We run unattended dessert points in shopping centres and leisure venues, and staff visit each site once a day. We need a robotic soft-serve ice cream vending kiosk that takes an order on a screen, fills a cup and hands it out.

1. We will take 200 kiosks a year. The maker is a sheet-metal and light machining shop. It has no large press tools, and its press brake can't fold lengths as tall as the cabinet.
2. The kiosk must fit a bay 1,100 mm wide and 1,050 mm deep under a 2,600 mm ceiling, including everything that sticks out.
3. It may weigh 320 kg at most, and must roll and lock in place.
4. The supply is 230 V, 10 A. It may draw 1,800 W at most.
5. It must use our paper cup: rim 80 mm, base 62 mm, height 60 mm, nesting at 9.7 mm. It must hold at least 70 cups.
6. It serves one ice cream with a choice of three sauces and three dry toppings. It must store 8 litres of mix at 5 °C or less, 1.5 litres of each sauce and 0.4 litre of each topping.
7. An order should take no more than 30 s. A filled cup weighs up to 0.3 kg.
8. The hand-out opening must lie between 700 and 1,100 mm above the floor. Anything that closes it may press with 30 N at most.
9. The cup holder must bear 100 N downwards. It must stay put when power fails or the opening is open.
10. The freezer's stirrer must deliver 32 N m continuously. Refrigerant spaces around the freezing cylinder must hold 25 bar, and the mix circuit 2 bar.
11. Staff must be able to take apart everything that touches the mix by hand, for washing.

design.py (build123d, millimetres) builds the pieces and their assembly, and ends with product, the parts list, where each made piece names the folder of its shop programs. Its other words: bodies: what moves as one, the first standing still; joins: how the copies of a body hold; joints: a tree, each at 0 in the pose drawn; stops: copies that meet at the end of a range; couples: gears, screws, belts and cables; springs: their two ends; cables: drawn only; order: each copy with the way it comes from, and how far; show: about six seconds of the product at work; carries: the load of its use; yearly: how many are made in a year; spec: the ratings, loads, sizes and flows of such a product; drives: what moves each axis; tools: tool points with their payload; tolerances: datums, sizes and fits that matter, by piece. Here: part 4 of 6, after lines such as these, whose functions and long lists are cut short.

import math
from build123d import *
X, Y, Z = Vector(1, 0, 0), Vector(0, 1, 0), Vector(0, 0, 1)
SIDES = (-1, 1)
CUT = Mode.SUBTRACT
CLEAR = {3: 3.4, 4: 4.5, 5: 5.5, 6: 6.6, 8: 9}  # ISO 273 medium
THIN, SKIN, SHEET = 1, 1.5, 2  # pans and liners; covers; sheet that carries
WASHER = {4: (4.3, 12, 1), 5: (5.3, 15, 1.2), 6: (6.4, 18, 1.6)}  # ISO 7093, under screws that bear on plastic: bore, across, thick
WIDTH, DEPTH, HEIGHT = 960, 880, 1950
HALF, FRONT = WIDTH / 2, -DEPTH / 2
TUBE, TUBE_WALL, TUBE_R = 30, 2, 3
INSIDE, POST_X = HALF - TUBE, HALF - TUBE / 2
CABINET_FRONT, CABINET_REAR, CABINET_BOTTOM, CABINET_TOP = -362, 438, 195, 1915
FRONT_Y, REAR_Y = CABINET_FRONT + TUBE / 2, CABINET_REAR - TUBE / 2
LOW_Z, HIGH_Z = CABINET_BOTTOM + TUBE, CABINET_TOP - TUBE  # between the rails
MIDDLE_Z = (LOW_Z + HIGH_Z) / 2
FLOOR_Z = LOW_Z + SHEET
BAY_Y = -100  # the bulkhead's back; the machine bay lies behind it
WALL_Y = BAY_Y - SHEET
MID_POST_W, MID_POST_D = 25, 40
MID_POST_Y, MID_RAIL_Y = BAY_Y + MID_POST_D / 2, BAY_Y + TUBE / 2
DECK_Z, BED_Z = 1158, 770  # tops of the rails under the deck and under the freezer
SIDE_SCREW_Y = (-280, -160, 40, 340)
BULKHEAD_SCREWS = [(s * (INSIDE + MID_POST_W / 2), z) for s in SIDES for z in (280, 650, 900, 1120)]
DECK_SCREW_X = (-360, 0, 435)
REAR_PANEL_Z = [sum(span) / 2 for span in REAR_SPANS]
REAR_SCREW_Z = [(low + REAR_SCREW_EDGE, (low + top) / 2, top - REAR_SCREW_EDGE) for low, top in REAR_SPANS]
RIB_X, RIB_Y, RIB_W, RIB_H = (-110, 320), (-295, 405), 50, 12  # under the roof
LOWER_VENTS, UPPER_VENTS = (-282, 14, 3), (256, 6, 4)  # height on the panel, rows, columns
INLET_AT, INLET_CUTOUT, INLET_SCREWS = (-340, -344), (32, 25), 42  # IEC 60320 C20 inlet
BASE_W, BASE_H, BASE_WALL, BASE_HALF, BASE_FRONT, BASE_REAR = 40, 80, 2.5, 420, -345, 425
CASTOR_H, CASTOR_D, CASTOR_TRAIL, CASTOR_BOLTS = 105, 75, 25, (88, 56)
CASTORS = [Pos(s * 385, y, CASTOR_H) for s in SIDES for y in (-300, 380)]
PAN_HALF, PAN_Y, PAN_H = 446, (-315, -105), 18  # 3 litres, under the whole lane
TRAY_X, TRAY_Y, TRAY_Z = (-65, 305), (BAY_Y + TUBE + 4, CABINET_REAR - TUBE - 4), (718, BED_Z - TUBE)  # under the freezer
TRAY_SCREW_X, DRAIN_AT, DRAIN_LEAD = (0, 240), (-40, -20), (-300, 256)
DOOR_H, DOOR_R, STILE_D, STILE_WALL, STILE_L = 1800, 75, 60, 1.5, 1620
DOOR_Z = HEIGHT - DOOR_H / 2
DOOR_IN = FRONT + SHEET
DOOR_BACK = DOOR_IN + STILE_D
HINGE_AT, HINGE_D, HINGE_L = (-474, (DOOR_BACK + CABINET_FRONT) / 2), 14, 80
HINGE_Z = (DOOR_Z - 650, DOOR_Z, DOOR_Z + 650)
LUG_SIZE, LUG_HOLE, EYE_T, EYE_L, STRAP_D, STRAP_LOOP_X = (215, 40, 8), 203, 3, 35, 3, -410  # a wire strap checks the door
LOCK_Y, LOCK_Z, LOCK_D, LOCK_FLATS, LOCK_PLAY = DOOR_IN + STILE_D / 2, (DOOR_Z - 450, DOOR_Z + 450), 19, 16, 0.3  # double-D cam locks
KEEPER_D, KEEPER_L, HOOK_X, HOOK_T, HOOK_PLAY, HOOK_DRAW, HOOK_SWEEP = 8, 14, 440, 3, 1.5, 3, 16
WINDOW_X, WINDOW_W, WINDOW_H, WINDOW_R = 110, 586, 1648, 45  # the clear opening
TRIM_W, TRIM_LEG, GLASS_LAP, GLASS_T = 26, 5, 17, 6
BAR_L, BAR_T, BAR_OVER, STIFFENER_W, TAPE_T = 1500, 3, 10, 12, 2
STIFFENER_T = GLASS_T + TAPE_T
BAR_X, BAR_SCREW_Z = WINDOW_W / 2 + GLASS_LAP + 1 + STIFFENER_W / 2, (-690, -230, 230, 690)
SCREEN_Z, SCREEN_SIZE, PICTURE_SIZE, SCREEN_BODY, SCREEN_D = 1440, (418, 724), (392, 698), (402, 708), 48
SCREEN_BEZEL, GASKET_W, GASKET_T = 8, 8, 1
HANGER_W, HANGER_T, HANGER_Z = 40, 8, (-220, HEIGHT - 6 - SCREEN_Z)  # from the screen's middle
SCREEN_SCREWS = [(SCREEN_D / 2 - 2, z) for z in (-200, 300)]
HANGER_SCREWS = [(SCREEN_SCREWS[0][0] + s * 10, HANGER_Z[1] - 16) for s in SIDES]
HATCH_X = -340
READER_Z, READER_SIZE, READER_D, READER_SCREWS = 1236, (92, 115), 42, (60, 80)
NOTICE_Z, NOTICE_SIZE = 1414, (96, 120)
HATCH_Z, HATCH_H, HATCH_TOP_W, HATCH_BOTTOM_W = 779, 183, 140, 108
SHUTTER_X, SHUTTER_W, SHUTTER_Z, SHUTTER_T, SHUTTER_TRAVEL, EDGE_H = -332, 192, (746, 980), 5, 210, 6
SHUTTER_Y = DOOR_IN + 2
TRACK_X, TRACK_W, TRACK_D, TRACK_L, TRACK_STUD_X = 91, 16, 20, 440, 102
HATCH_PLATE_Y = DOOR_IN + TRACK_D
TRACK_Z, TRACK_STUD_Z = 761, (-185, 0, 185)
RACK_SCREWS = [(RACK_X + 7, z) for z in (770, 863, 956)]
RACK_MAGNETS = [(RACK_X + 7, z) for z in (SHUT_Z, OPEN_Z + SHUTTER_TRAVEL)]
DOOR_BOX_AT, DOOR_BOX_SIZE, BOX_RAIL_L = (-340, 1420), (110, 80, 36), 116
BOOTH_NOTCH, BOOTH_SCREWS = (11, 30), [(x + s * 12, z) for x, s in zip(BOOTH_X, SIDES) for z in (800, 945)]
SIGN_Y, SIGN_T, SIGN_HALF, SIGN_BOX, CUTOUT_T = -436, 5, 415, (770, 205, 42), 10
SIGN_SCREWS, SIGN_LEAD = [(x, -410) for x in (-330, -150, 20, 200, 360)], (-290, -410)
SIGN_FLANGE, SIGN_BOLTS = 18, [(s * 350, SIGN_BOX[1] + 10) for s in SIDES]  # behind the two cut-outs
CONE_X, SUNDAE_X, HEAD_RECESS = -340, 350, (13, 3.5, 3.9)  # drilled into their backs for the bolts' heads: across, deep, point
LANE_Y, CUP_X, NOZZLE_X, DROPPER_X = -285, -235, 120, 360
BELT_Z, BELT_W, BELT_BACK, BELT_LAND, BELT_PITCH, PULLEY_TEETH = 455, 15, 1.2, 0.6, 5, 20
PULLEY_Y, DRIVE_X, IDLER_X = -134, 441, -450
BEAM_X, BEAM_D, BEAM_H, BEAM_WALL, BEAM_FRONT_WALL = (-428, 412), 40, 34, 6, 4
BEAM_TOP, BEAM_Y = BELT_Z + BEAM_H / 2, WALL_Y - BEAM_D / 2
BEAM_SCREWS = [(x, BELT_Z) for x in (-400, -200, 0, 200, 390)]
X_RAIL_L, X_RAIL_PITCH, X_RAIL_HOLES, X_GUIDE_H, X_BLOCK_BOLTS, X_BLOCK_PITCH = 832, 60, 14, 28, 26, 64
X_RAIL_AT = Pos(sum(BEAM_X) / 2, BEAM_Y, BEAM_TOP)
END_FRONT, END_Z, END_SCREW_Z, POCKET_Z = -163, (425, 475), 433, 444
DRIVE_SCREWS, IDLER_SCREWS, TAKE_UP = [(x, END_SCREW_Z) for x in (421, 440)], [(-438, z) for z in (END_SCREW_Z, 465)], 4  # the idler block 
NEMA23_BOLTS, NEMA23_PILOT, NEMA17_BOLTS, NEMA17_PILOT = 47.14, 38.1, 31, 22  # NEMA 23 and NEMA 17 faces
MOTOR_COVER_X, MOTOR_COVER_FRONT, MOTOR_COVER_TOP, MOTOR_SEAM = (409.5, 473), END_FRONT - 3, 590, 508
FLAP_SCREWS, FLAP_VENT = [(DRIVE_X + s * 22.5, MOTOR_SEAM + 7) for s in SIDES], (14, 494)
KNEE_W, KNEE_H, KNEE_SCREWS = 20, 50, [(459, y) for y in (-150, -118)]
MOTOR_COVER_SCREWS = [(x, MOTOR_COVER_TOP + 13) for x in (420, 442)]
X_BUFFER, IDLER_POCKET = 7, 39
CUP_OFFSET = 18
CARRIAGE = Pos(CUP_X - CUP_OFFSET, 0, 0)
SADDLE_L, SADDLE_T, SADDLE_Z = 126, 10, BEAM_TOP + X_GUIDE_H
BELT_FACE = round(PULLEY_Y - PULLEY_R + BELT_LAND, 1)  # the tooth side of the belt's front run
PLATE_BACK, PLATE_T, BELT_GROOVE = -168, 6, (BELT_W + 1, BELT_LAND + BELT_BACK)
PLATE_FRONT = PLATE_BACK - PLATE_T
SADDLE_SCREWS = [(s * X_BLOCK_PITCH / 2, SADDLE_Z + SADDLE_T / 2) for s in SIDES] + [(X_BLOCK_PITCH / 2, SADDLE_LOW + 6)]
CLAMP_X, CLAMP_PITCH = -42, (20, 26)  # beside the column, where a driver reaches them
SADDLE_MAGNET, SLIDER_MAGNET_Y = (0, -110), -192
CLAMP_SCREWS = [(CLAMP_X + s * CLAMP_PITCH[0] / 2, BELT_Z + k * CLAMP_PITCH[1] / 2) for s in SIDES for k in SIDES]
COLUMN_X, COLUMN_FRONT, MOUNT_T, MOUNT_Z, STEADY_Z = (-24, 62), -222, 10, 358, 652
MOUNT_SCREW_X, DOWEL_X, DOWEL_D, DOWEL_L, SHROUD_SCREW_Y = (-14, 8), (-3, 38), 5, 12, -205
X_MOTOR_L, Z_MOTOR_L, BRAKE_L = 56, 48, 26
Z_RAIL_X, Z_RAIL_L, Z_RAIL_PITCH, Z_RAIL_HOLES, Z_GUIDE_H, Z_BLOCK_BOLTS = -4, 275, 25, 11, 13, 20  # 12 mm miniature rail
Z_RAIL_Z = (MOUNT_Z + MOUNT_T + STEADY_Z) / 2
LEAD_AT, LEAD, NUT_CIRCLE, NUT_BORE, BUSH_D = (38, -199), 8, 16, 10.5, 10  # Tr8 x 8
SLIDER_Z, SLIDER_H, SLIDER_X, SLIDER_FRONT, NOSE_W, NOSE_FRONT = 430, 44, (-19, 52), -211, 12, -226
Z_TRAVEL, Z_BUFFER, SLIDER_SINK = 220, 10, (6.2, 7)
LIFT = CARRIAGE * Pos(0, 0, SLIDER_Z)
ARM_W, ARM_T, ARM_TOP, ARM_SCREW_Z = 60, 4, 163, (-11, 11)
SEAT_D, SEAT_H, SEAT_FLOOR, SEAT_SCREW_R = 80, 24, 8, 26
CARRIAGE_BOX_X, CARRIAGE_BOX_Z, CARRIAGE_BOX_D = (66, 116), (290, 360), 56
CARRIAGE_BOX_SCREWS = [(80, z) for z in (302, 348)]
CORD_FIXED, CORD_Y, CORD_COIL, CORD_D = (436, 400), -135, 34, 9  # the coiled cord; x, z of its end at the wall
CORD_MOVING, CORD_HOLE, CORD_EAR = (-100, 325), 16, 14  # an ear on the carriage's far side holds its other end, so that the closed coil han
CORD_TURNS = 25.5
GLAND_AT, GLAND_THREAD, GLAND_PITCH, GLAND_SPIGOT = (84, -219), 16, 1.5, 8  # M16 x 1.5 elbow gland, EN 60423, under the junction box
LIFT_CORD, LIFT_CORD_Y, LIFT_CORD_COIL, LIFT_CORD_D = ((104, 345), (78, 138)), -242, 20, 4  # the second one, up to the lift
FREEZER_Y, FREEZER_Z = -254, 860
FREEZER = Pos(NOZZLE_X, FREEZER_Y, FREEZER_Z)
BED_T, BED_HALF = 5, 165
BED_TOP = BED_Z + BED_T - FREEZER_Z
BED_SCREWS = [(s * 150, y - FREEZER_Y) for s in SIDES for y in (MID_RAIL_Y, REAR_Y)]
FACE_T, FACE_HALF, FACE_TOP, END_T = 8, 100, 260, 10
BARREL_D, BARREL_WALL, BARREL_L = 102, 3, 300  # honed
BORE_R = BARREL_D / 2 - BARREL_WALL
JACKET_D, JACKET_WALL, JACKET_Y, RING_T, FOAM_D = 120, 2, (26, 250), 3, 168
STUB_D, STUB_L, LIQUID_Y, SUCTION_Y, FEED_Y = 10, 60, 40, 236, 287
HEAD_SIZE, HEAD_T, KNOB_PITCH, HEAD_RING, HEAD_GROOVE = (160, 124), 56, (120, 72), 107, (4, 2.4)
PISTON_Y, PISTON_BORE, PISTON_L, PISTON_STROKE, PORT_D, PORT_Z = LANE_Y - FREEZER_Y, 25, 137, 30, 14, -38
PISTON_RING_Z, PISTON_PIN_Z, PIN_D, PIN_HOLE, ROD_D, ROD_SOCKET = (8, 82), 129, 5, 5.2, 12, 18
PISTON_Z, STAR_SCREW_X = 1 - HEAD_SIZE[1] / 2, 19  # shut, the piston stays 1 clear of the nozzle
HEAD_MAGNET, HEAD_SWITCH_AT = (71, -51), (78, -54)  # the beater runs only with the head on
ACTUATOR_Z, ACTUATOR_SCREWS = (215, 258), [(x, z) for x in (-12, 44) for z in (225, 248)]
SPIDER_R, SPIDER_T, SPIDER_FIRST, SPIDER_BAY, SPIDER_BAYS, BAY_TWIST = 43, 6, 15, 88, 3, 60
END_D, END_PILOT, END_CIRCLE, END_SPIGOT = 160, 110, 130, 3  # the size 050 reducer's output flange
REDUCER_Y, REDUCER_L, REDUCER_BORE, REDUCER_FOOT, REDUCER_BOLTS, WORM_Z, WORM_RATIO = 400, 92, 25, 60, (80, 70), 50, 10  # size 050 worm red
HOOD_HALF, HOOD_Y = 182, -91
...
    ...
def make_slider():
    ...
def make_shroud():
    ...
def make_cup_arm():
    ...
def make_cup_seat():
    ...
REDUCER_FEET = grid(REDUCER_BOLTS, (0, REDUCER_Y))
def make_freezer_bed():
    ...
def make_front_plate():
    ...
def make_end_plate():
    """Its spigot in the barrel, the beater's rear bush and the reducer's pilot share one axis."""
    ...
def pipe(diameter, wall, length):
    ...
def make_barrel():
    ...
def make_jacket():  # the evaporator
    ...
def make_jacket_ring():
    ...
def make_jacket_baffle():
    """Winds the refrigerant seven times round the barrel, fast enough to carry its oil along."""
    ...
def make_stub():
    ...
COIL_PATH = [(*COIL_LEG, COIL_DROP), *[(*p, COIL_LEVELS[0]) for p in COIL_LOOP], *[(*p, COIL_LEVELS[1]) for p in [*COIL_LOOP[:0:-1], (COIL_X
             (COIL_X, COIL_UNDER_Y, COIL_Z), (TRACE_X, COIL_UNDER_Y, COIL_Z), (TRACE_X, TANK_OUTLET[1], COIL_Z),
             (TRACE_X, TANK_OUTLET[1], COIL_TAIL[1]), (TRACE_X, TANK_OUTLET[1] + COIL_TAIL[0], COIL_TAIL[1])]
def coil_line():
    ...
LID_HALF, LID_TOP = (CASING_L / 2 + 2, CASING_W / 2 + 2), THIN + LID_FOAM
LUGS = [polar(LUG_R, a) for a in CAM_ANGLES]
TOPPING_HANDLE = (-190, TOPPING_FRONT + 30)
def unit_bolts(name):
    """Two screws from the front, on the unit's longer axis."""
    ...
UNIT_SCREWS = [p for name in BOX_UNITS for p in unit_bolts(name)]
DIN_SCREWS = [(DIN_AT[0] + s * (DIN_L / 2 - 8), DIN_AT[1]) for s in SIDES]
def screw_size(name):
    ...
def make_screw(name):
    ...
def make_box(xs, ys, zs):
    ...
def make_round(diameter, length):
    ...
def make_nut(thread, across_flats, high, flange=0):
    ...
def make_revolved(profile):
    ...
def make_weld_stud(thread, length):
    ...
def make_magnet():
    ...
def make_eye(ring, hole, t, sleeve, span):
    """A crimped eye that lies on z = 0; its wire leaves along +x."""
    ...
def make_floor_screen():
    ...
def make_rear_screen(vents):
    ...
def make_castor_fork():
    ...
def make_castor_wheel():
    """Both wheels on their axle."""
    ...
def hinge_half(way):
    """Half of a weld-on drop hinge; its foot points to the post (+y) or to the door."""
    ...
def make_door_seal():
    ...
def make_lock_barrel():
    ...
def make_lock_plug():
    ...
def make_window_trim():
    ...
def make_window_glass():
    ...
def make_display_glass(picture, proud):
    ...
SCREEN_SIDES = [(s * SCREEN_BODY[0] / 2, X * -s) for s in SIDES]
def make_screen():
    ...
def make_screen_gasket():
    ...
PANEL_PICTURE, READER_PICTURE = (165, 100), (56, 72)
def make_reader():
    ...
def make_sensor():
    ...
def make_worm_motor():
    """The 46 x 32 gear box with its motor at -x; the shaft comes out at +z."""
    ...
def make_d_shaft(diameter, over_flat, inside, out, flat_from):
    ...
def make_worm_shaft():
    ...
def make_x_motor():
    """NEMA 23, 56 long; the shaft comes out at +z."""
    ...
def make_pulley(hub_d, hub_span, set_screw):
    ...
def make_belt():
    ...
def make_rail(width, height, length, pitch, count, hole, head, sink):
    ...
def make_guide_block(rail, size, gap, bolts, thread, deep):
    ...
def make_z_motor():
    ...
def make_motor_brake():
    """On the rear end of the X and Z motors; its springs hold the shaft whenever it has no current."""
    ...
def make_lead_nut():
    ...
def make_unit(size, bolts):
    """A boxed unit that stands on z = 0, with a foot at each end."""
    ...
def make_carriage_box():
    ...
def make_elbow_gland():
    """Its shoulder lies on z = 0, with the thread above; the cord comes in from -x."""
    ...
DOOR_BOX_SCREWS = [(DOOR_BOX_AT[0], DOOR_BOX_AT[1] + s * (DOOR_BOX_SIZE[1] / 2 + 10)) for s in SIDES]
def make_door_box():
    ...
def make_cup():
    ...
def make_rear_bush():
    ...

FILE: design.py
ROD_END = PISTON_Z + PISTON_L - ROD_SOCKET


def make_actuator():
    low, top = ACTUATOR_Z
    with BuildPart() as case:
        block((-22, 56), (PISTON_Y - 20, 0), ACTUATOR_Z)
        rounds([(0, PISTON_Y, low)], -Z, 26, 100)
        rounds([(36, PISTON_Y, low)], -Z, 32, 75)
        holes([(0, PISTON_Y, low - 100)], Z, ROD_D + 0.1, 100)
        holes([(0, PISTON_Y, low)], -Z, ROD_D + 4.2, PISTON_STROKE + 5)
        holes(at(Y, 0, ACTUATOR_SCREWS), -Y, 4, 10)
    return case.part


def make_actuator_rod():
    with BuildPart() as rod:
        rounds([(0, 0, 0)], Z, ROD_D, ACTUATOR_Z[0] - PISTON_STROKE - ROD_END)
        rounds([(0, 0, ACTUATOR_Z[0] - PISTON_STROKE - ROD_END)], -Z, ROD_D + 4, 5)
        holes([(0, -ROD_D, PISTON_PIN_Z - PISTON_L + ROD_SOCKET)], Y, 6, 2 * ROD_D)
    return rod.part


def make_detent_pin():
    """Its shoulder lies on z = 0; a sprung ball stands out past the grip."""
    with BuildPart() as pin:
        rounds([(0, 0, 0)], -Z, PIN_D, PISTON_BORE + 6)
        rounds([(0, 0, 0)], Z, 8, 2)
        block(both(1.5), both(3), (2, 10))
        with Locations((0, PIN_D / 2 - 0.55, -PISTON_BORE - 1)):
            Sphere(1)
        with Locations(facing((0, 0, 17.5), Y)):
            Torus(10.25, 0.75)
    return pin.part


PUMP_MOTOR_T = 5


def make_pump_motor():
    with BuildPart() as motor:
        rounds([(0, 0, 0)], -Z, 42, PUMP_MOTOR_L)
        rounds([(0, 0, 0)], -Z, PUMP_FLANGE[0], PUMP_MOTOR_T)
        rounds([(0, 0, 0)], Z, *PUMP_PILOT)
        holes([(0, 0, PUMP_PILOT[1])], -Z, 8.1, 32)
        holes(at(Z, 0, PUMP_MOTOR_BOLTS), -Z, CLEAR[4], PUMP_MOTOR_T)
    return motor.part


def make_tank_foam():
    """Poured between tank and casing, round the walls and under the floor."""
    coil = swept(coil_line(), COIL_D + 0.4)
    with BuildPart() as foam:
        with BuildSketch(across(Z, SHEET)):
            RectangleRounded(CASING_L - 2 * SKIN, CASING_W - 2 * SKIN, SKIN)
        extrude(amount=TANK_TOP - SHEET)
        block(both(TANK_L / 2 + SKIN), both(TANK_W / 2 + SKIN), (TANK_FLOOR - SKIN, TANK_TOP), CUT)
        add(coil, mode=CUT)
        holes(at(Z, 0, [TANK_OUTLET]), Z, STUB_D + 0.2, TANK_FLOOR)
        holes(at(Z, 0, TANK_SCREWS), Z, 8.5, 5)
        holes(at(Y, CASING_W / 2, TANK_PROBES), -Y, PROBE_D + 0.2, TANK_FOAM)
        holes(at(Y, CASING_W / 2, [PUMP_AT]), -Y, PUMP_NECK + 0.2, TANK_FOAM)
        holes(at(Y, CASING_W / 2, [PUMP_AT]), -Y, PUMP_FLANGE[0] + 0.2, PUMP_FLANGE[1] + 3)
    return foam.part


def make_lid_foam():
    with BuildPart() as foam:
        block(*[both(half - SKIN) for half in LID_HALF], (THIN, LID_TOP))
        holes([(s * HANDLE_PITCH / 2, 0, LID_TOP) for s in SIDES], -Z, 10, 3)
    return foam.part


def make_spacer():
    """A hexagon pillar with a stud at its foot."""
    with BuildPart() as spacer:
        with BuildSketch():
            RegularPolygon(2.75, 6, major_radius=False)
        extrude(amount=SPACER_L)
        rounds([(0, 0, 0)], -Z, 3, 6)
        holes([(0, 0, SPACER_L)], -Z, 3, 8)
    return spacer.part


def make_handle():
    half = HANDLE_PITCH / 2
    with BuildPart() as handle:
        with BuildSketch(across(Y, 0)):
            Polygon((-half - 9, 0), (-half + 6, 0), (-half + 10, 22), (half - 10, 22), (half - 6, 0), (half + 9, 0), (half - 2, 30), (2 - half, 30), align=None)
        extrude(amount=7, both=True)
        holes([(s * half, 0, 0) for s in SIDES], Z, 4, 9)
    return handle.part


def make_sauce_pump():
    with BuildPart() as pump:
        with BuildSketch():
            SlotOverall(SAUCE_SCREWS + 12, 20, rotation=90)
        extrude(amount=4)
        rounds([(0, 0, 0)], Z, 42, 28)
        rounds([(s * SAUCE_TUBES / 2, 10, 20) for s in SIDES], Y, 6, 22)
        rounds([(0, 0, 0)], -Z, 30, 62)
        holes([(0, 0, 8)], Z, 30, 16)
        holes([(0, 0, 8)], -Z, 5.1, 30)
        holes([(0, s * SAUCE_SCREWS / 2, 0) for s in SIDES], Z, CLEAR[3], 4)
    return pump.part


def make_sauce_rotor():
    with BuildPart() as rotor:
        rounds([(0, 0, -21.9)], Z, 5, 33)
        rounds([(0, 0, 8.2)], Z, 26, 3)
        rounds(at(Z, 11.2, [polar(9, a) for a in (0, 120, 240)]), Z, 9, 12.5)
    return rotor.part


def make_bottle():
    width, depth, high = BOTTLE_SIZE
    with BuildPart() as bottle:
        with BuildSketch():
            RectangleRounded(width, depth, 12)
        extrude(amount=high)
        rounds([(0, 0, high)], Z, 56, 20)
        with BuildSketch(across(Z, 1.5)):
            RectangleRounded(width - 3, depth - 3, 10.5)
        extrude(amount=high - 3, mode=CUT)
        holes([(0, 0, high - 2)], Z, 50, 20)
        holes([(0, 0, high)], Z, 8, 20)
    return bottle.part


def make_condenser():
    (width, depth), (fan_x, fan_y, fan_z) = CONDENSER_BASE, FAN_AT
    with BuildPart() as unit:
        block(both(width / 2), both(depth / 2), (0, SHEET))
        block(both(COIL_HALF), (fan_y - 25, COIL_REAR), (0, CONDENSER_H))
        holes([(fan_x, fan_y - 25, fan_z)], Y, 260, 50)
        block(both(COIL_HALF - 20), (depth / 2 - 50, depth / 2), (COIL_FRAME, CONDENSER_H - COIL_FRAME), CUT)
        with Locations((0, depth / 2 - 30, CONDENSER_H / 2)), GridLocations(10, 1, 33, 1):
            Box(1, 44, CONDENSER_H - 28)  # fins
        with BuildSketch(across(Y, fan_y - 25)), Locations((fan_x, fan_z)):  # finger guard
            for r in range(131, 40, -10):
                Circle(r)
                Circle(r - 2, mode=CUT)
            Rectangle(270, 3, rotation=45)
            Rectangle(270, 3, rotation=-45)
        extrude(amount=2, dir=-Y)
        block(both(20), (fan_y - 62, fan_y - 56), (0, fan_z))
        rounds([(fan_x, fan_y - 66, fan_z)], Y, 80, 40)  # fan motor
        holes([(fan_x, fan_y - 25, fan_z)], -Y, 8.1, 31)
        rounds([(*RECEIVER_AT, 0)], Z, 50, 170)  # receiver and drier
        holes(at(Z, 0, grid(CONDENSER_BOLTS)), Z, CLEAR[6], SHEET)
    return unit.part


def make_compressor():
    with BuildPart() as pot:
        with BuildSketch(across(Z, 15)):
            SlotOverall(235, 175)
        extrude(amount=215)
        fillet(pot.edges().group_by(Axis.Z)[-1], 60)
        rounds(at(Z, 0, grid((130, 70))), Z, 30, 15)  # rubber mounts
        block((-150, -110), both(35), (70, 150))  # terminal box with overload cut-out
    return pot.part


def make_fan():
    with BuildPart() as fan:
        rounds([(0, 0, -55.9)], Z, 8, 50)
        rounds([(0, 0, -12)], Z, 60, 24)
        for k in range(5):
            with Locations(Rot(0, 0, 72 * k) * Pos(72, 0, 0) * Rot(25, 0, 0)):
                Box(98, 52, 1.5)
    return fan.part


def make_din_rail():
    with BuildPart() as rail:
        folded(X, both(DIN_L / 2), [(-17.5, 6.5), (-13.5, 6.5), (-13.5, 0), (13.5, 0), (13.5, 6.5), (17.5, 6.5)], 1, 0.5)
        holes([(y - DIN_AT[0], 0, 0) for y, z in DIN_SCREWS], Z, CLEAR[4], 1)
    return rail.part


def make_din_unit(size):
    with BuildPart() as unit:
        block(both(size[0] / 2), both(size[1] / 2), (4, size[2] - 20))
        block(both(size[0] / 2), both(22.5), (4, size[2]))
        block(both(size[0] / 2), both(16.9), (4, 7.5), CUT)
        block(both(size[0] / 2), both(17.5), (6.5, 7.5), CUT)
    return unit.part


def make_panel_switch(head, high):
    return make_revolved([(0, -55), (11, -55), (11, 0), (15, 0), (15, 6), (9, 6), (9, high - 12), (head / 2, high - 12), (head / 2, high - 4), (head / 2 - 5, high), (0, high)])


def make_inlet():
    with BuildPart() as inlet:
        with BuildSketch():
            RectangleRounded(INLET_SCREWS + 10, INLET_CUTOUT[1] + 8, 5)
        extrude(amount=2.5)
        block(both(INLET_CUTOUT[0] / 2 - 0.3), both(INLET_CUTOUT[1] / 2 - 0.3), (-26, 0))
        block(both(14.5), both(10.8), (-20, 2.5), CUT)
        for x, y in ((-6.5, -4), (6.5, -4), (0, 4)):
            block((x - 2.5, x + 2.5), (y - 1, y + 1), (-20, -4))
        holes([(s * INLET_SCREWS / 2, 0, 0) for s in SIDES], Z, CLEAR[3], 2.5)
    return inlet.part


def make_grommet(hole, bore, panel, nose=1.5):
    r, flange = hole / 2, hole / 2 + 2.5
    return make_revolved([(bore / 2, nose), (flange, nose), (flange, 0), (r, 0), (r, -panel), (r + 1, -panel), (r, -panel - 1.5), (bore / 2, -panel - 1.5)])


def make_coiled_cord(ends, coil_d, cord_d, turns):
    """A retractile cord along z, stretched between its two ends."""
    length = (ends[1] - ends[0]).length
    with BuildPart() as cord:
        with BuildLine() as path:
            Helix(length / turns, length, coil_d / 2)
        add(swept(path.wire(), cord_d))
    return cord.part


# ---- Screws, by what they fasten. Those on the carrier, on motors and on turning parts go in with thread locker.
def seats(points, way, frame=Location()):
    """Places for screws whose heads face that way."""
    return [frame * facing(p, way) for p in points]


def sensor_screws(places):
    return [place * Pos(x, y, SENSOR_SIZE[2]) for place in places for x, y, z in SENSOR_BOLTS]


def from_bay(points):
    return seats(at(Y, BAY_Y, points), Y)


REDUCER = FREEZER * Pos(0, REDUCER_Y, 0)
TURNED_OVER = Rot(0, 180, 0)
LOCKS = [facing((HALF, LOCK_Y, z), X) for z in LOCK_Z]
# The upper hook closes from below, so that the locked door can't be lifted off its hinges
HOOKS = [facing((HOOK_X, LOCK_Y, LOCK_Z[0]), X), facing((HOOK_X + HOOK_T, LOCK_Y, LOCK_Z[1]), -X)]
LUGS_AT = [Pos(-INSIDE, FRONT_Y + 10, FLOOR_Z), Pos(-INSIDE, DOOR_IN + LUG_SIZE[1] / 2, DOOR_Z - STILE_L / 2)]
EYES = [lug * Pos(LUG_HOLE, 0, LUG_SIZE[2]) * Rot(0, 0, a) for lug, a in zip(LUGS_AT, (213, 143))]  # in line with the strap when it is taut
SERVICE_PANEL = FREEZER * Pos(0, HOOD_Y, PANEL_Z)
PISTON, NOZZLE = (FREEZER * Pos(0, PISTON_Y, z) for z in (PISTON_Z, -HEAD_SIZE[1] / 2))
X_MOTOR = facing((DRIVE_X, PULLEY_Y, END_Z[1]), -Z)
INLET = facing((INLET_AT[0], CABINET_REAR + SKIN, REAR_PANEL_Z[0] + INLET_AT[1]), Y)
TANK_LID = TANK * Pos(0, 0, TANK_TOP + SKIN)
LID_HANDLE = TANK_LID * Pos(0, 0, LID_TOP)
HANDLE_BOLTS = [(s * HANDLE_PITCH / 2, 0, 0) for s in SIDES]
SCREWS = {
    "castors": ("ISO4762 M8x12", [p for c in CASTORS for p in seats(at(Z, -4, grid(CASTOR_BOLTS)), -Z, c)]),
    "bulkhead": ("ISO7380 M4x10", seats(at(Y, WALL_Y, BULKHEAD_SCREWS), -Y)),
    "side panels": ("ISO7380 M4x10", [p for z, way in ((LOW_Z + SKIN, Z), (HIGH_Z - SKIN, -Z)) for p in seats([(s * POST_X, y, z) for s in SIDES for y in SIDE_SCREW_Y], way)]),
    "rear panels": ("ISO7380 M4x10", seats([(s * POST_X, CABINET_REAR + SKIN, z) for panel in REAR_SCREW_Z for s in SIDES for z in panel], Y)),
    "inlet": ("ISO7380 M3x6", seats([(s * INLET_SCREWS / 2, 0, 2.5) for s in SIDES], Z, INLET)),
    "access cover": ("ISO7380 M4x6", seats(at(Y, WALL_Y - SKIN, grid(ACCESS_SCREWS, (NOZZLE_X, ACCESS_Z))), -Y)),
    "bay tray": ("ISO7380 M4x10", seats([(x, y, TRAY_Z[1] - THIN) for y in (MID_RAIL_Y, REAR_Y) for x in TRAY_SCREW_X], -Z)),
    "booth": ("ISO7380 M3x6", seats(at(Y, WALL_Y - THIN, BOOTH_SCREWS), -Y)),
    "deck": ("ISO7380 M4x10", seats([(x, y, DECK_Z + SHEET) for x in DECK_SCREW_X for y in (MID_RAIL_Y, REAR_Y)], Z)),
    "door sensor": ("ISO4762 M3x20", sensor_screws([DOOR_SENSOR])),
    "door magnet": ("ISO4762 M3x20", sensor_screws([DOOR_MAGNET])),
    "lower hook": ("ISO7380 M5x10", seats([(HOOK_X, LOCK_Y, LOCK_Z[0])], -X)),
    "upper hook": ("ISO7380 M5x10", seats([(HOOK_X, LOCK_Y, LOCK_Z[1])], -X)),
    "frame eye": ("ISO7380 M6x10", [EYES[0] * Pos(0, 0, EYE_T)]),
    "door eye": ("ISO7380 M6x10", [EYES[1] * Pos(0, 0, EYE_T)]),
    "rear earth": ("ISO7380 M4x8", [REAR_EARTH * Pos(0, 0, -SKIN) * TURNED_OVER]),
    "cover earth": ("ISO7380 M4x8", [COVER_EARTH * Pos(0, 0, -SKIN) * TURNED_OVER]),
    "frame earth": ("ISO7380 M4x10", [FRAME_EARTH * Pos(0, 0, RING_LUG)]),
    "door earth": ("ISO7380 M4x10", [DOOR_EARTH * Pos(0, 0, RING_LUG)]),
    "plate earth": ("ISO7380 M4x6", [PLATE_EARTH * Pos(0, 0, RING_LUG)]),
    "glazing bars": ("ISO7380 M4x8", seats([(WINDOW_X + s * BAR_X, DOOR_IN + STIFFENER_T + BAR_T, DOOR_Z + z) for s in SIDES for z in BAR_SCREW_Z], Y)),
    "door box": ("ISO7380 M4x8", seats(at(Y, DOOR_IN + STIFFENER_T + BAR_T, DOOR_BOX_SCREWS), Y)),
    "screen": ("ISO7380 M5x16", [p for x, way in SCREEN_SIDES for p in seats(at(X, x - way.X * (HANGER_T + WASHER[5][2]), SCREEN_SCREWS), -way, SCREEN)]),
    "hangers": ("ISO7380 M6x16", [p for x, way in SCREEN_SIDES for p in seats(at(X, x + way.X * WASHER[6][2], HANGER_SCREWS), way, SCREEN)]),
    "reader": ("ISO7380 M4x8", seats(at(Y, DOOR_IN, grid(READER_SCREWS, (HATCH_X, READER_Z))), Y)),
    "rack": ("ISO10642 M3x12", seats(at(Y, SHUTTER_Y, RACK_SCREWS), -Y)),
    "shutter motor": ("ISO7380 M3x6", seats(WORM_BOLTS, Z, SHUTTER_MOTOR * Pos(0, 0, SHEET))),
    "hatch sensors": ("ISO4762 M3x16", sensor_screws(HATCH_SENSORS)),
    "sign": ("ISO7380 M4x6", seats(at(Z, HEIGHT - SHEET, SIGN_SCREWS), -Z)),
    "sign face": ("ISO7380 M4x12", seats(at(Y, SIGN_Y - WASHER[4][2], SIGN_BOLTS), -Y, Pos(0, 0, HEIGHT))),
    "x rail": ("ISO4762 M4x16", seats([(x, 0, 9.7) for x in row(X_RAIL_PITCH, X_RAIL_HOLES)], Z, X_RAIL_AT)),
    "beam": ("ISO7380 M5x8", from_bay(BEAM_SCREWS)),
    "end blocks": ("ISO4762 M5x12", from_bay(DRIVE_SCREWS + IDLER_SCREWS)),
    "x motor": ("ISO4762 M4x12", seats(at(Z, -5, grid((NEMA23_BOLTS, NEMA23_BOLTS))), -Z, X_MOTOR)),
    "motor cover": ("ISO7380 M3x6", from_bay(MOTOR_COVER_SCREWS)),
    "motor flap": ("ISO7380 M3x6", seats(at(Y, MOTOR_COVER_FRONT, FLAP_SCREWS), -Y)),
    "knee": ("ISO7380 M4x10", seats(at(Z, END_Z[0] - SHEET, KNEE_SCREWS), -Z)),
    "x sensor": ("ISO4762 M3x16", sensor_screws([X_SENSOR])),
    "saddle": ("ISO4762 M4x14", seats(at(Z, SADDLE_Z + SADDLE_T, GUIDE_BOLTS), Z, CARRIAGE)),
    "carriage plate": ("ISO4762 M4x16", seats(at(Y, PLATE_FRONT, SADDLE_SCREWS), -Y, CARRIAGE)),
    "belt clamp": ("ISO4762 M4x30", seats(at(Y, PLATE_FRONT, CLAMP_SCREWS), -Y, CARRIAGE)),
    "z rail": ("ISO4762 M3x8", seats(at(Y, PLATE_FRONT - 3.5, Z_RAIL_BOLTS), -Y, CARRIAGE)),
    "z mounts": ("ISO7380 M4x16", seats(at(Y, PLATE_BACK, MOUNT_SCREWS), Y, CARRIAGE)),
    "z motor": ("ISO4762 M3x14", seats(at(Z, MOUNT_Z + MOUNT_T, grid((NEMA17_BOLTS, NEMA17_BOLTS), LEAD_AT)), Z, CARRIAGE)),
    "z sensor": ("ISO4762 M3x16", sensor_screws([CARRIAGE * Z_SENSOR])),
    "shroud": ("ISO7380 M3x6", [p for x, s in zip(COLUMN_X, SIDES) for p in seats([(x + s * SKIN, SHROUD_SCREW_Y, z + MOUNT_T / 2) for z in (MOUNT_Z, STEADY_Z)], X * s, CARRIAGE)]),
    "carriage box": ("ISO7380 M4x12", seats(at(Y, PLATE_BACK, CARRIAGE_BOX_SCREWS), Y, CARRIAGE)),
    "slider": ("ISO4762 M3x20", seats(at(Y, SLIDER_FRONT + SLIDER_SINK[1], grid((Z_BLOCK_BOLTS, Z_BLOCK_BOLTS), (Z_RAIL_X, 0))), -Y, LIFT)),
    "lead nut": ("ISO4762 M3x10", seats(at(Z, SLIDER_H / 2 + 3.5, NUT_BOLTS), Z, LIFT)),
    "arm": ("ISO7380 M4x12", seats([(CUP_OFFSET, NOSE_FRONT - ARM_T, z) for z in ARM_SCREW_Z], -Y, LIFT)),
    "seat": ("ISO7380 M4x12", seats(at(Z, ARM_TOP - ARM_T, SEAT_SCREWS), -Z, LIFT)),
    "seat sensor": ("ISO4762 M3x16", sensor_screws([LIFT * SEAT_SENSOR])),
    "bed": ("ISO4762 M6x16", seats(at(Z, BED_TOP, BED_SCREWS), Z, FREEZER)),

    "reducer": ("ISO7380 M8x40", seats(at(Z, BED_TOP - BED_T, REDUCER_FEET), -Z, FREEZER)),
    "reducer flange": ("ISO4762 M8x20", seats(at(Z, BARREL_L, END_BOLTS), -Z, BEATER)),
    "drive shaft": ("ISO4762 M8x20", seats([(0, REDUCER_L / 2 + 4, 0)], Y, REDUCER)),
    "head switch": ("ISO4762 M3x16", sensor_screws([FREEZER * HEAD_SWITCH])),
    "actuator": ("ISO4762 M4x14", seats(at(Y, FACE_T, ACTUATOR_SCREWS), Y, FREEZER)),
    "cheeks": ("ISO7380 M3x6", from_bay([(NOZZLE_X + s * x, FREEZER_Z + z) for s in SIDES for x, z in NOSE_SCREWS])),
    "hood": ("ISO7380 M3x6", from_bay([(NOZZLE_X + s * x, FREEZER_Z + z) for s in SIDES for x, z in HOOD_SCREWS])),
    "service panel": ("ISO7380 M3x8", seats(at(Y, -4.5, grid(PANEL_SCREWS)), -Y, SERVICE_PANEL)),
    "pump motor": ("ISO4762 M4x12", seats(at(Z, PUMP_REAR - PUMP_MOTOR_T, PUMP_MOTOR_BOLTS), -Z, PUMP)),
    "tank": ("ISO7380 M4x6", seats(at(Z, -SHEET, TANK_SCREWS), -Z, TANK)),
    "tank handle": ("ISO7380 M4x10", seats(HANDLE_BOLTS, -Z, LID_HANDLE)),
    "dropper motor": ("ISO10642 M3x8", seats(WORM_BOLTS, Z, DROPPER * DROPPER_MOTOR * Pos(0, 0, DROPPER_BRACKET_T))),
    "drop sensor": ("ISO4762 M3x16", sensor_screws([DROPPER * DROP_SENSOR])),
    "dropper lid": ("ISO4762 M4x45", seats(at(Z, DROPPER_H + DROPPER_LID, LUGS), Z, DROPPER)),
    "dropper": ("ISO7380 M4x8", seats(at(Y, WALL_Y - LANE_Y - DROPPER_BRACKET_T, DROPPER_SCREWS), -Y, DROPPER)),
    "tube ring": ("ISO7380 M4x12", seats(at(Z, TUBE_RING_Z + 8, TUBE_RING_SCREWS), Z)),
    "auger motors": ("ISO7380 M3x6", [p for auger in AUGERS for p in seats(WORM_BOLTS, Z, auger)]),
    "shelf": ("ISO7380 M3x6", from_bay(SHELF_SCREWS)),
    "topping housing": ("ISO7380 M3x6", from_bay(TOPPING_SCREWS)),
    "topping handle": ("ISO7380 M4x10", seats(HANDLE_BOLTS, -Z, Pos(*TOPPING_HANDLE, DECK_Z))),
    "chute side": ("ISO7380 M3x6", from_bay(CHUTE_SCREWS)),
    "chute cover": ("ISO7380 M3x6", seats(at(Y, TOPPING_FRONT, CHUTE_SCREWS), -Y)),
    "sauce pumps": ("ISO7380 M3x8", [p for pump in SAUCE_PUMPS for p in seats([(0, s * SAUCE_SCREWS / 2, 4) for s in SIDES], Z, pump)]),
    "sauce cover": ("ISO7380 M3x6", seats(at(Y, SAUCE_COVER_FRONT, SAUCE_COVER_SCREWS), -Y)),
    "bottle rack": ("ISO7380 M4x6", seats(at(Z, DECK_Z + SHEET + SKIN, RACK_FEET), Z)),
    "condenser": ("ISO4762 M6x12", seats(at(Z, SHEET, grid(CONDENSER_BOLTS)), Z, CONDENSER)),
    "box units": ("ISO7380 M4x6", seats(at(X, BOX_FACE + UNIT_FOOT, UNIT_SCREWS), X)),
    "din rail": ("ISO7380 M4x6", seats(at(X, BOX_FACE + 1, DIN_SCREWS), X)),
    "board": ("ISO7380 M3x6", seats(at(Z, BOARD_T, BOARD_HOLES), Z, BOARD)),
    "box plate": ("ISO7380 M4x10", seats(at(X, BOX_FACE, BOX_SCREWS), X)),
    "box cover": ("ISO7380 M4x6", seats(at(X, BOX_X[1], BOX_COVER_SCREWS), X)),
}
HEAD_NAMES = {"ISO7380": "Button screw", "ISO4762": "Cap screw", "ISO10642": "Countersunk screw"}


def screw_name(size):
    return f"{HEAD_NAMES[size.split()[0]]} {size.split()[1]}"


def copies(piece, places):
    return [place * piece for place in places]


def screws(size):
    return copies(make_screw(size), [p for kind, places in SCREWS.values() if kind == size for p in places])


def screws_of(*groups):
    """The names of the screws of these groups."""
    names, counts = [], {}
    for group, (size, places) in SCREWS.items():
        first = counts.get(size, 0)
        counts[size] = first + len(places)
        if group in groups:
            names += [f"{screw_name(size)}-{first + k + 1}" for k in range(len(places))]
    return names


def each(piece, count):
    return [f"{piece}-{k + 1}" for k in range(count)]


# ---- Nuts in thin walls: how far under the screw's head the nut's seat lies, and the pieces that take the nuts, in equal shares
THUMB_SEATS = [p for hopper in HOPPERS for p in seats(at(Y, -2.2, HOPPER_SCREWS), -Y, hopper)]
SPACER_SEATS = seats(at(Y, WALL_Y, SAUCE_COVER_SCREWS), -Y)
THREADS = {group: (screw_size(size)[1], places) for group, (size, places) in SCREWS.items()} | {"hoppers": (4, THUMB_SEATS), "spacers": (3, SPACER_SEATS)}
LAP, SENSOR_H = SHEET + SKIN, SENSOR_SIZE[2]
CLINCHED = {
    "inlet": (2.5 + SKIN, "Lower rear panel-1"), "access cover": (LAP, "Bulkhead-1"), "x sensor": (SENSOR_H + SHEET, "Bulkhead-1"), "sauce pumps": (4 + SHEET, "Bulkhead-1"),
    "dropper": (DROPPER_BRACKET_T + SHEET, "Bulkhead-1"), "hoppers": (2.2 + SHEET, "Bulkhead-1"), "booth": (THIN + SHEET, "Bulkhead-1"), "motor cover": (LAP, "Motor cover-1"),
    "hatch sensors": (SENSOR_H + SHEET, "Hatch plate-1"), "sign": (2 * SHEET, "Sign box-1"), "cheeks": (LAP, *each("Cheek", 2)), "hood": (LAP, "Hood-1"),
    "service panel": (4.5 + SKIN, "Hood-1"), "tank": (2 * SHEET, "Tank base-1"), "shelf": (LAP, "Topping shelf-1"), "topping housing": (LAP, "Topping housing-1"),
    "chute side": (LAP, "Chute side-1"), "chute cover": (2 * SKIN, "Chute side-1"), "spacers": (SHEET, "Bulkhead-1"), "motor flap": (2 * SKIN, "Motor flap-1"), "bottle rack": (LAP, "Deck-1"),
    "box units": (UNIT_FOOT + SHEET, "Box plate-1"), "din rail": (1 + SHEET, "Box plate-1"), "plate earth": (RING_LUG + SHEET, "Box plate-1"), "box cover": (LAP, "Box plate-1"),
}
RIVETED = {
    "bulkhead": (SHEET, "Left mid post-1", "Right mid post-1"), "side panels": (SKIN, *each("Side rail", 4)), "rear panels": (SKIN, *each("Rear post", 2) * 2),
    "deck": (SHEET, *each("Deck rail", 2) * 3), "bed": (BED_T, *each("Bed rail", 2) * 2), "bay tray": (THIN, *each("Bed rail", 2)), "box plate": (SHEET, "Hinge post-1", "Left mid post-1"),
    "door sensor": (SENSOR_H, "Lock post-1"), "frame earth": (RING_LUG, "Left mid post-1"), "door magnet": (SENSOR_H, "Lock stile-1"), "door earth": (RING_LUG, "Hinge stile-1"),
}
NUTS = {}
for kind, table, turn in (("Clinch nut", CLINCHED, TURNED_OVER), ("Rivet nut", RIVETED, Rot())):
    for fastened, (grip, *hosts) in table.items():
        d, spots = THREADS[fastened]
        NUTS.setdefault(f"{kind} M{d}", []).extend((p * Pos(0, 0, -grip) * turn, hosts[k * len(hosts) // len(spots)]) for k, p in enumerate(spots))


def nuts(name, piece):
    return copies(piece, [place for place, host in NUTS[name]])


def washers(thread, fastened):
    bore, outside, t = WASHER[thread]
    return copies(pipe(outside, (outside - bore) / 2, t), [p * Pos(0, 0, -t) for p in SCREWS[fastened][1]])


def nuts_in(*pieces):
    """The names and places of the nuts that sit in these pieces."""
    return {f"{name}-{k + 1}": place for name, rows in NUTS.items() for k, (place, host) in enumerate(rows) if host in pieces}


def box_unit(name):
    (y, z), size = BOX_UNITS[name]
    return facing((BOX_FACE, y, z), X) * make_unit(size, [(u - y, v - z) for u, v in unit_bolts(name)])


def din_unit(name):
    y, size = DIN_UNITS[name]
    return facing((BOX_FACE, y, DIN_AT[1]), X) * make_din_unit(size)


def stretched(ends):
    return facing(ends[0], (ends[1] - ends[0]).normalized(), Y)


X_CORD = [Vector(CORD_FIXED[0], CORD_Y, CORD_FIXED[1]), *moved(CARRIAGE, at(Y, CORD_Y, [CORD_MOVING]))]
Z_CORD = [moved(frame, at(Y, LIFT_CORD_Y, [end]))[0] for frame, end in zip((CARRIAGE, LIFT), LIFT_CORD)]
CORD_NOSE = WALL_Y - CORD_Y - (CORD_COIL + CORD_D) / 2
GLAND = CARRIAGE * Pos(*GLAND_AT, CARRIAGE_BOX_Z[0])
TRACK_STUDS = [(SHUTTER_X + s * TRACK_STUD_X, TRACK_Z + z) for s in SIDES for z in TRACK_STUD_Z]
GEAR_AT = PUMP_BODY_T - CHAMBER_DEPTH + 0.1
STUBS = [*[FREEZER * Pos(0, y, JACKET_D / 2 - JACKET_WALL) for y in (LIQUID_Y, SUCTION_Y)], FREEZER * Pos(0, FEED_Y, BORE_R),
         facing((*DRAIN_AT, TRAY_Z[0]), -Z), PUMP * Pos(*PUMP_PORTS[0], PUMP_BODY_T), PUMP * Pos(*PUMP_PORTS[1], PUMP_BODY_T + PUMP_COVER_T)]
STUB_ENDS, COUPLING_L, FEED_VALVE_L = [stub * Pos(0, 0, STUB_L) for stub in STUBS], 18, 38
FEED_VALVE, REGULATOR, TANK_VALVE = Pos(*FEED_AT, FEED_Z[1]), TANK * facing(COIL_PATH[-1], Y), TANK * Pos(*COIL_PATH[0])
PROBES = seats(at(Y, TANK_W / 2 + SKIN, TANK_PROBES), Y, TANK)
BLADES = [BEATER * Pos(0, 0, SPIDER_FIRST + k * SPIDER_BAY) * Rot(0, 0, 90 + k * (BAY_TWIST + 120)) for k in range(SPIDER_BAYS)]
MAGNETS = [CARRIAGE * facing((*SADDLE_MAGNET, SADDLE_Z + SADDLE_T), -Z), LIFT * facing((SLIDER_X[0], SLIDER_MAGNET_Y, 0), X), *seats(at(Y, 0, [HEAD_MAGNET]), -Y, FREEZER),
           *seats(at(Y, SHUTTER_Y + SHUTTER_T, RACK_MAGNETS), Y)]
SIGN_BACK, TAPE_X = SIGN_Y + SIGN_T, (WINDOW_W / 2 + GLASS_LAP + 1 - BAR_OVER, WINDOW_W / 2 + GLASS_LAP)
SIGN_NUTS = seats(at(Y, SIGN_BACK + SHEET, SIGN_BOLTS), Y, Pos(0, 0, HEIGHT))

if __name__ == "__main__":
    assembly = Compound(children=[
        # Frame and panels
        *copies(make_base_end(), [Pos(0, y, CABINET_BOTTOM - BASE_H / 2) * Rot(0, 0, a) for y, a in ((BASE_FRONT + BASE_W / 2, 0), (BASE_REAR - BASE_W / 2, 180))]),  # Base end
        *copies(make_base_side(), [Pos(s * (BASE_HALF - BASE_W / 2), (BASE_FRONT + BASE_REAR) / 2, CABINET_BOTTOM - BASE_H / 2) * Rot(0, 0, s * 90) for s in SIDES]),  # Base side
        *copies(make_castor_pad(), CASTORS),  # Castor pad
        *copies(make_castor_fork(), CASTORS),  # Castor fork
        *copies(make_castor_wheel(), [c * facing((0, CASTOR_TRAIL, CASTOR_D / 2 - CASTOR_H), X) for c in CASTORS]),  # Castor wheel
        Pos(-POST_X, FRONT_Y, MIDDLE_Z) * make_hinge_post(),  # Hinge post-1
        Pos(POST_X, FRONT_Y, MIDDLE_Z) * make_lock_post(),  # Lock post-1
        *copies(make_rear_post(), [Pos(s * POST_X, REAR_Y, MIDDLE_Z) for s in SIDES]),  # Rear post
        Pos(-INSIDE - MID_POST_W / 2, MID_POST_Y, MIDDLE_Z) * make_left_mid_post(),  # Left mid post-1
        Pos(INSIDE + MID_POST_W / 2, MID_POST_Y, MIDDLE_Z) * make_right_mid_post(),  # Right mid post-1
        *copies(make_side_rail(), [Pos(s * POST_X, (FRONT_Y + REAR_Y) / 2, z) * Rot(0, a, 0) for z, a in ((LOW_Z - TUBE / 2, 0), (HIGH_Z + TUBE / 2, 180)) for s in SIDES]),  # Side rail
        *copies(make_cross_rail(), [Pos(0, y, LOW_Z - TUBE / 2) for y in (FRONT_Y, MID_RAIL_Y, REAR_Y)] + [Pos(0, y, HIGH_Z + TUBE / 2) for y in (FRONT_Y, REAR_Y)]),  # Cross rail
        *copies(make_bed_rail(), [Pos(0, y, BED_Z - TUBE / 2) for y in (MID_RAIL_Y, REAR_Y)]),  # Bed rail
        *copies(make_deck_rail(), [Pos(0, y, DECK_Z - TUBE / 2) for y in (MID_RAIL_Y, REAR_Y)]),  # Deck rail
        Pos(0, 0, LOW_Z) * make_floor(),  # Floor-1
        Pos(0, 0, LOW_Z) * make_floor_screen(),  # Floor insect screen-1
        *copies(make_strap_lug(), LUGS_AT),  # Strap lug
        *copies(make_eye(14, 6.5, EYE_T, 6.4, (12, EYE_L)), EYES),  # Strap eye
        *copies(make_eye(8.5, 4.3, RING_LUG, 4.9, (7.8, 18.3)), EARTHS),  # Earth terminal
        Pos(0, (FRONT_Y + REAR_Y) / 2, CABINET_TOP) * make_roof(),  # Roof-1
        *copies(make_roof_rib(), [Pos(x, 0, CABINET_TOP) for x in RIB_X]),  # Roof rib
        *copies(make_keeper_pin(), seats([(INSIDE, FRONT_Y, z) for z in LOCK_Z], -X)),  # Keeper pin
        *copies(hinge_half(1), [Pos(*HINGE_AT, z) for z in HINGE_Z]),  # Hinge pin half
        *copies(make_side_panel(), [Pos(-HALF, 0, MIDDLE_Z) * TURNED_OVER, Pos(HALF, 0, MIDDLE_Z)]),  # Side panel
        Pos(0, CABINET_REAR, REAR_PANEL_Z[0]) * make_lower_rear_panel(),  # Lower rear panel-1
        Pos(0, CABINET_REAR, REAR_PANEL_Z[1]) * make_upper_rear_panel(),  # Upper rear panel-1
        Pos(0, CABINET_REAR, REAR_PANEL_Z[0] + LOWER_VENTS[0]) * make_rear_screen(LOWER_VENTS),  # Lower insect screen-1
        Pos(0, CABINET_REAR, REAR_PANEL_Z[1] + UPPER_VENTS[0]) * make_rear_screen(UPPER_VENTS),  # Upper insect screen-1
        INLET * make_inlet(),  # Mains inlet-1
        Pos(0, WALL_Y, 0) * make_bulkhead(),  # Bulkhead-1
        Pos(NOZZLE_X, WALL_Y, ACCESS_Z) * make_access_cover(),  # Access cover-1
        Pos(0, 0, FLOOR_Z) * make_drip_pan(),  # Drip pan-1
        *copies(make_pan_end(), [Pos(s * (PAN_HALF - THIN / 2), 0, FLOOR_Z) for s in SIDES]),  # Pan end
        make_drip_plate(),  # Drip plate-1
        make_bay_tray(),  # Bay tray-1
        *copies(make_tray_end(), [Pos(x + s * THIN / 2, 0, 0) for x, s in zip(TRAY_X, SIDES)]),  # Tray end
        make_booth_floor(),  # Booth floor-1
        make_booth_roof(),  # Booth roof-1
        Pos(0, 0, DECK_Z) * make_deck(),  # Deck-1
        Pos(0, CABINET_FRONT, MIDDLE_Z) * make_door_seal(),  # Door seal-1
        *copies(make_box(both(6), (0, 8), both(700)), [Pos(s * (POST_X - 4), FRONT_Y + TUBE / 2, MIDDLE_Z) for s in SIDES]),  # Chamber light
        # Door
        Pos(0, FRONT, DOOR_Z) * make_door_face(),  # Door face-1
        Pos(-POST_X, LOCK_Y, DOOR_Z) * make_hinge_stile(),  # Hinge stile-1
        Pos(POST_X, LOCK_Y, DOOR_Z) * make_lock_stile(),  # Lock stile-1
        Pos(0, LOCK_Y, HEIGHT) * make_top_cap(),  # Top cap-1
        Pos(0, LOCK_Y, HEIGHT - DOOR_H) * TURNED_OVER * make_bottom_cap(),  # Bottom cap-1
        *copies(make_door_back(), [Pos(0, DOOR_BACK, HEIGHT), Pos(0, DOOR_BACK, HEIGHT - DOOR_H) * TURNED_OVER]),  # Door back
        *copies(hinge_half(-1), [Pos(*HINGE_AT, z) for z in HINGE_Z]),  # Hinge socket half
        Pos(DOOR_BOX_AT[0], DOOR_IN, DOOR_BOX_AT[1]) * make_box_rail(),  # Box rail-1
        *copies(make_weld_stud(4, 30), seats(at(Y, DOOR_IN, TRACK_STUDS), Y)),  # Track stud
        *copies(make_nut(4, 7, 4.7, 10), seats(at(Y, HATCH_PLATE_Y + SHEET, TRACK_STUDS), Y) + [p * Pos(0, 0, RING_LUG) for p in EARTHS[:2]] + SIGN_NUTS),  # Flange nut
        *copies(make_lock_barrel(), LOCKS),  # Lock barrel
        *copies(make_lock_plug(), LOCKS),  # Lock plug
        *copies(make_nut(LOCK_D, 22, 3), [p * Pos(0, 0, -TUBE - 3) for p in LOCKS]),  # Lock nut
        *copies(make_lock_hook(), HOOKS),  # Lock hook
        Pos(WINDOW_X, FRONT, DOOR_Z) * make_window_trim(),  # Window trim-1
        Pos(WINDOW_X, DOOR_IN, DOOR_Z) * make_window_glass(),  # Window glass-1
        *copies(make_window_stiffener(), [Pos(WINDOW_X + s * BAR_X, DOOR_IN, DOOR_Z) for s in SIDES]),  # Window stiffener
        *copies(make_box(TAPE_X, (0, TAPE_T), both(BAR_L / 2)), [Pos(WINDOW_X, DOOR_IN + GLASS_T, DOOR_Z) * turn for turn in (TURNED_OVER, Rot())]),  # Glazing tape
        *copies(make_glazing_bar(), [Pos(WINDOW_X - BAR_X, DOOR_IN + STIFFENER_T, DOOR_Z) * TURNED_OVER, Pos(WINDOW_X + BAR_X, DOOR_IN + STIFFENER_T, DOOR_Z)]),  # Glazing bar
        SCREEN * make_screen(),  # Screen case-1
        SCREEN * make_display_glass(PICTURE_SIZE, SCREEN_BEZEL),  # Screen glass-1
        SCREEN * make_screen_gasket(),  # Screen gasket-1
        *copies(make_screen_hanger(), [SCREEN * Pos(s * (SCREEN_BODY[0] + HANGER_T) / 2, 0, 0) for s in SIDES]),  # Screen hanger
        *copies(make_hanger_lug(), [SCREEN * Pos(s * (SCREEN_BODY[0] / 2 + HANGER_T + LUG_SIZE[2] / 2), 0, 0) for s in SIDES]),  # Hanger lug
        Pos(HATCH_X, FRONT, READER_Z) * make_reader(),  # Card reader-1
        Pos(HATCH_X, FRONT, READER_Z) * make_display_glass(READER_PICTURE, READER_D),  # Reader glass-1
        Pos(HATCH_X, FRONT, NOTICE_Z) * make_spoon_notice(),  # Spoon notice-1
        Pos(HATCH_X, FRONT, HATCH_Z) * make_hatch_bezel(),  # Hatch bezel-1
        Pos(0, DOOR_IN + STIFFENER_T, 0) * make_door_box(),  # Door junction box-1
        *copies(make_shutter_track(), [Pos(SHUTTER_X - TRACK_X, DOOR_IN, TRACK_Z) * TURNED_OVER, Pos(SHUTTER_X + TRACK_X, DOOR_IN, TRACK_Z)]),  # Shutter track
        make_hatch_plate(),  # Hatch plate-1
        Pos(0, SHUTTER_Y, 0) * make_shutter(),  # Shutter-1
        Pos(SHUTTER_X, SHUTTER_Y, SHUTTER_Z[1]) * make_box(both(TRACK_X - 3), (0, SHUTTER_T), (0, EDGE_H)),  # Soft edge-1
        Pos(0, SHUTTER_Y + SHUTTER_T, 0) * make_shutter_rack(),  # Shutter rack-1
        SHUTTER_MOTOR * Pos(0, 0, 5.5) * make_shutter_pinion(),  # Shutter pinion-1
        SHUTTER_MOTOR * make_worm_motor(),  # Shutter motor-1
        SHUTTER_MOTOR * make_worm_shaft(),  # Shutter motor shaft-1
        Pos(0, SIGN_BACK, HEIGHT) * make_sign_box(),  # Sign box-1
        *copies(make_box(both(350), (-8, 0), both(6)), [Pos(0, SIGN_BACK + SIGN_BOX[2] - SHEET, HEIGHT + z) for z in (60, 145)]),  # Sign light
        Pos(0, SIGN_BACK, HEIGHT) * make_sign_face(),  # Sign face-1
        Pos(CONE_X, SIGN_Y, HEIGHT) * make_sign_cone(),  # Sign cone-1
        Pos(SUNDAE_X, SIGN_Y, HEIGHT) * make_sign_sundae(),  # Sign sundae-1
        *copies(make_sensor(), [X_SENSOR, CARRIAGE * Z_SENSOR, HATCH_SENSORS[3]]),  # Position sensor
        *copies(make_magnet(), MAGNETS),  # Magnet
        *copies(make_sensor(), [DOOR_SENSOR, FREEZER * HEAD_SWITCH, HATCH_SENSORS[2]]),  # Interlock switch
        DOOR_MAGNET * make_sensor(),  # Door magnet-1
        *copies(make_sensor(), [LIFT * SEAT_SENSOR, DROPPER * DROP_SENSOR, *HATCH_SENSORS[:2]]),  # Light sensor
        # X axis
        Pos(sum(BEAM_X) / 2, BEAM_Y, BELT_Z) * make_x_beam(),  # X beam-1
        X_RAIL_AT * make_rail(15, 15, X_RAIL_L, X_RAIL_PITCH, X_RAIL_HOLES, 4.5, 7.5, 5.3),  # X rail-1
        *copies(make_guide_block((15, 15), (61.4, 34, X_GUIDE_H), 4.3, X_BLOCK_BOLTS, 4, 5), [CARRIAGE * Pos(s * X_BLOCK_PITCH / 2, BEAM_Y, BEAM_TOP) for s in SIDES]),  # X guide block
        make_drive_block(),  # Drive block-1
        make_drive_knee(),  # Drive knee-1

        make_idler_block(),  # Idler block-1
        *copies(make_box((0, X_BUFFER), (0, 9), both(13)), [Pos(x, END_FRONT, BELT_Z) for x in (BEAM_X[0], BEAM_X[1] - X_BUFFER)]),  # X buffer
        X_MOTOR * make_x_motor(),  # X motor-1
        X_MOTOR * make_d_shaft(8, 7.5, X_MOTOR_L + BRAKE_L - 6.1, 21, 2),  # X motor shaft-1
        X_MOTOR * Pos(0, 0, -X_MOTOR_L) * make_motor_brake(),  # X brake-1
        Pos(DRIVE_X, PULLEY_Y, BELT_Z) * make_pulley(23, (9, 18), True),  # Drive pulley-1
        facing((DRIVE_X + 3.5, PULLEY_Y, BELT_Z + 14), X) * Pos(0, 0, 8) * make_revolved([(0, -8), (1.55, -8), (2, -7.5), (2, 0), (0, 0)]),  # Pulley set screw-1
        Pos(IDLER_X, PULLEY_Y, BELT_Z) * make_pulley(12, (-10.9, 13.9), False),  # Idler pulley-1
        Pos(IDLER_X, PULLEY_Y, POCKET_Z) * make_revolved([(0, -11), (3, -11), (3, 0), (4, 0), (4, 25), (6.5, 25), (6.5, 30.5), (0, 30.5)]),  # Idler axle-1
        Pos((DRIVE_X + IDLER_X) / 2, PULLEY_Y, BELT_Z) * make_belt(),  # Timing belt-1
        make_motor_cover(),  # Motor cover-1
        Pos(0, MOTOR_COVER_FRONT + SKIN, 0) * make_motor_flap(),  # Motor flap-1
        facing((CORD_FIXED[0], WALL_Y, CORD_FIXED[1]), -Y) * make_grommet(CORD_HOLE, CORD_D, SHEET, CORD_NOSE),  # Wall cord grip-1
        CARRIAGE * facing((CORD_MOVING[0], PLATE_BACK, CORD_MOVING[1]), Y) * make_grommet(CORD_HOLE, CORD_D, PLATE_T, CORD_NOSE),  # Carriage cord grip-1
        stretched(X_CORD) * make_coiled_cord(X_CORD, CORD_COIL, CORD_D, CORD_TURNS),  # X coiled cord-1
        stretched(Z_CORD) * make_coiled_cord(Z_CORD, LIFT_CORD_COIL, LIFT_CORD_D, 32),  # Z coiled cord-1
        # Carriage and lift
        CARRIAGE * make_saddle(),  # Saddle-1
        CARRIAGE * Pos(CLAMP_X, BELT_FACE, BELT_Z) * make_belt_clamp(),  # Belt clamp-1
        CARRIAGE * Pos(0, PLATE_BACK, 0) * make_carriage_plate(),  # Carriage plate-1
        CARRIAGE * make_carriage_box(),  # Carriage junction box-1
        GLAND * make_elbow_gland(),  # Elbow gland-1
        CARRIAGE * facing((Z_RAIL_X, PLATE_FRONT, Z_RAIL_Z), -Y, Z) * make_rail(12, 8, Z_RAIL_L, Z_RAIL_PITCH, Z_RAIL_HOLES, 3.5, 6, 4.5),  # Z rail-1
        LIFT * facing((Z_RAIL_X, PLATE_FRONT, 0), -Y, Z) * make_guide_block((12, 8), (45.4, 27, Z_GUIDE_H), 3, Z_BLOCK_BOLTS, 3, 3.5),  # Z guide block-1
        CARRIAGE * Pos(0, 0, MOUNT_Z) * make_z_motor_mount(),  # Z motor mount-1
        CARRIAGE * Pos(0, 0, STEADY_Z) * make_z_steady(),  # Z steady-1
        *copies(make_round(DOWEL_D, DOWEL_L), seats(at(Y, PLATE_BACK, DOWELS), -Y, CARRIAGE)),  # Dowel pin
        CARRIAGE * Pos(*LEAD_AT, STEADY_Z) * make_revolved([(4.04, 0), (5, 0), (5, MOUNT_T), (7.5, MOUNT_T), (7.5, MOUNT_T + 1), (4.04, MOUNT_T + 1)]),  # Steady bush-1
        *copies(make_round(10, Z_BUFFER), [CARRIAGE * Pos(0, SLIDER_FRONT + 8, z) for z in (MOUNT_Z + MOUNT_T, STEADY_Z - Z_BUFFER)]),  # Z buffer
        CARRIAGE * Pos(*LEAD_AT, MOUNT_Z) * make_z_motor(),  # Z motor-1
        CARRIAGE * Pos(*LEAD_AT, MOUNT_Z - Z_MOTOR_L) * make_motor_brake(),  # Z brake-1
        CARRIAGE * Pos(*LEAD_AT, MOUNT_Z - Z_MOTOR_L - 19.9) * make_round(8, 370),  # Lead screw-1
        LIFT * Pos(*LEAD_AT, SLIDER_H / 2) * make_lead_nut(),  # Lead nut-1
        LIFT * make_slider(),  # Slider-1
        CARRIAGE * make_shroud(),  # Shroud-1
        LIFT * make_cup_arm(),  # Cup arm-1
        LIFT * Pos(CUP_OFFSET, LANE_Y, ARM_TOP) * make_cup_seat(),  # Cup seat-1
        LIFT * Pos(CUP_OFFSET, LANE_Y, ARM_TOP + SEAT_FLOOR) * make_cup(),  # Paper cup-1
        # Freezer
        FREEZER * Pos(0, 0, BED_TOP) * make_freezer_bed(),  # Freezer bed-1
        FREEZER * make_front_plate(),  # Front plate-1
        BEATER * Pos(0, 0, BARREL_L) * make_end_plate(),  # End plate-1
        BEATER * Pos(0, 0, BARREL_L - END_SPIGOT) * make_rear_bush(),  # Rear bush-1
        BEATER * make_barrel(),  # Barrel-1
        BEATER * Pos(0, 0, JACKET_Y[0]) * make_jacket(),  # Jacket-1
        BEATER * Pos(0, 0, LIQUID_Y) * Rot(0, 0, 90) * make_jacket_baffle(),  # Jacket baffle-1
        *copies(make_jacket_ring(), [BEATER * Pos(0, 0, y) for y in (JACKET_Y[0] - RING_T, JACKET_Y[1])]),  # Jacket ring
        *copies(make_stub(), STUBS),  # Stub
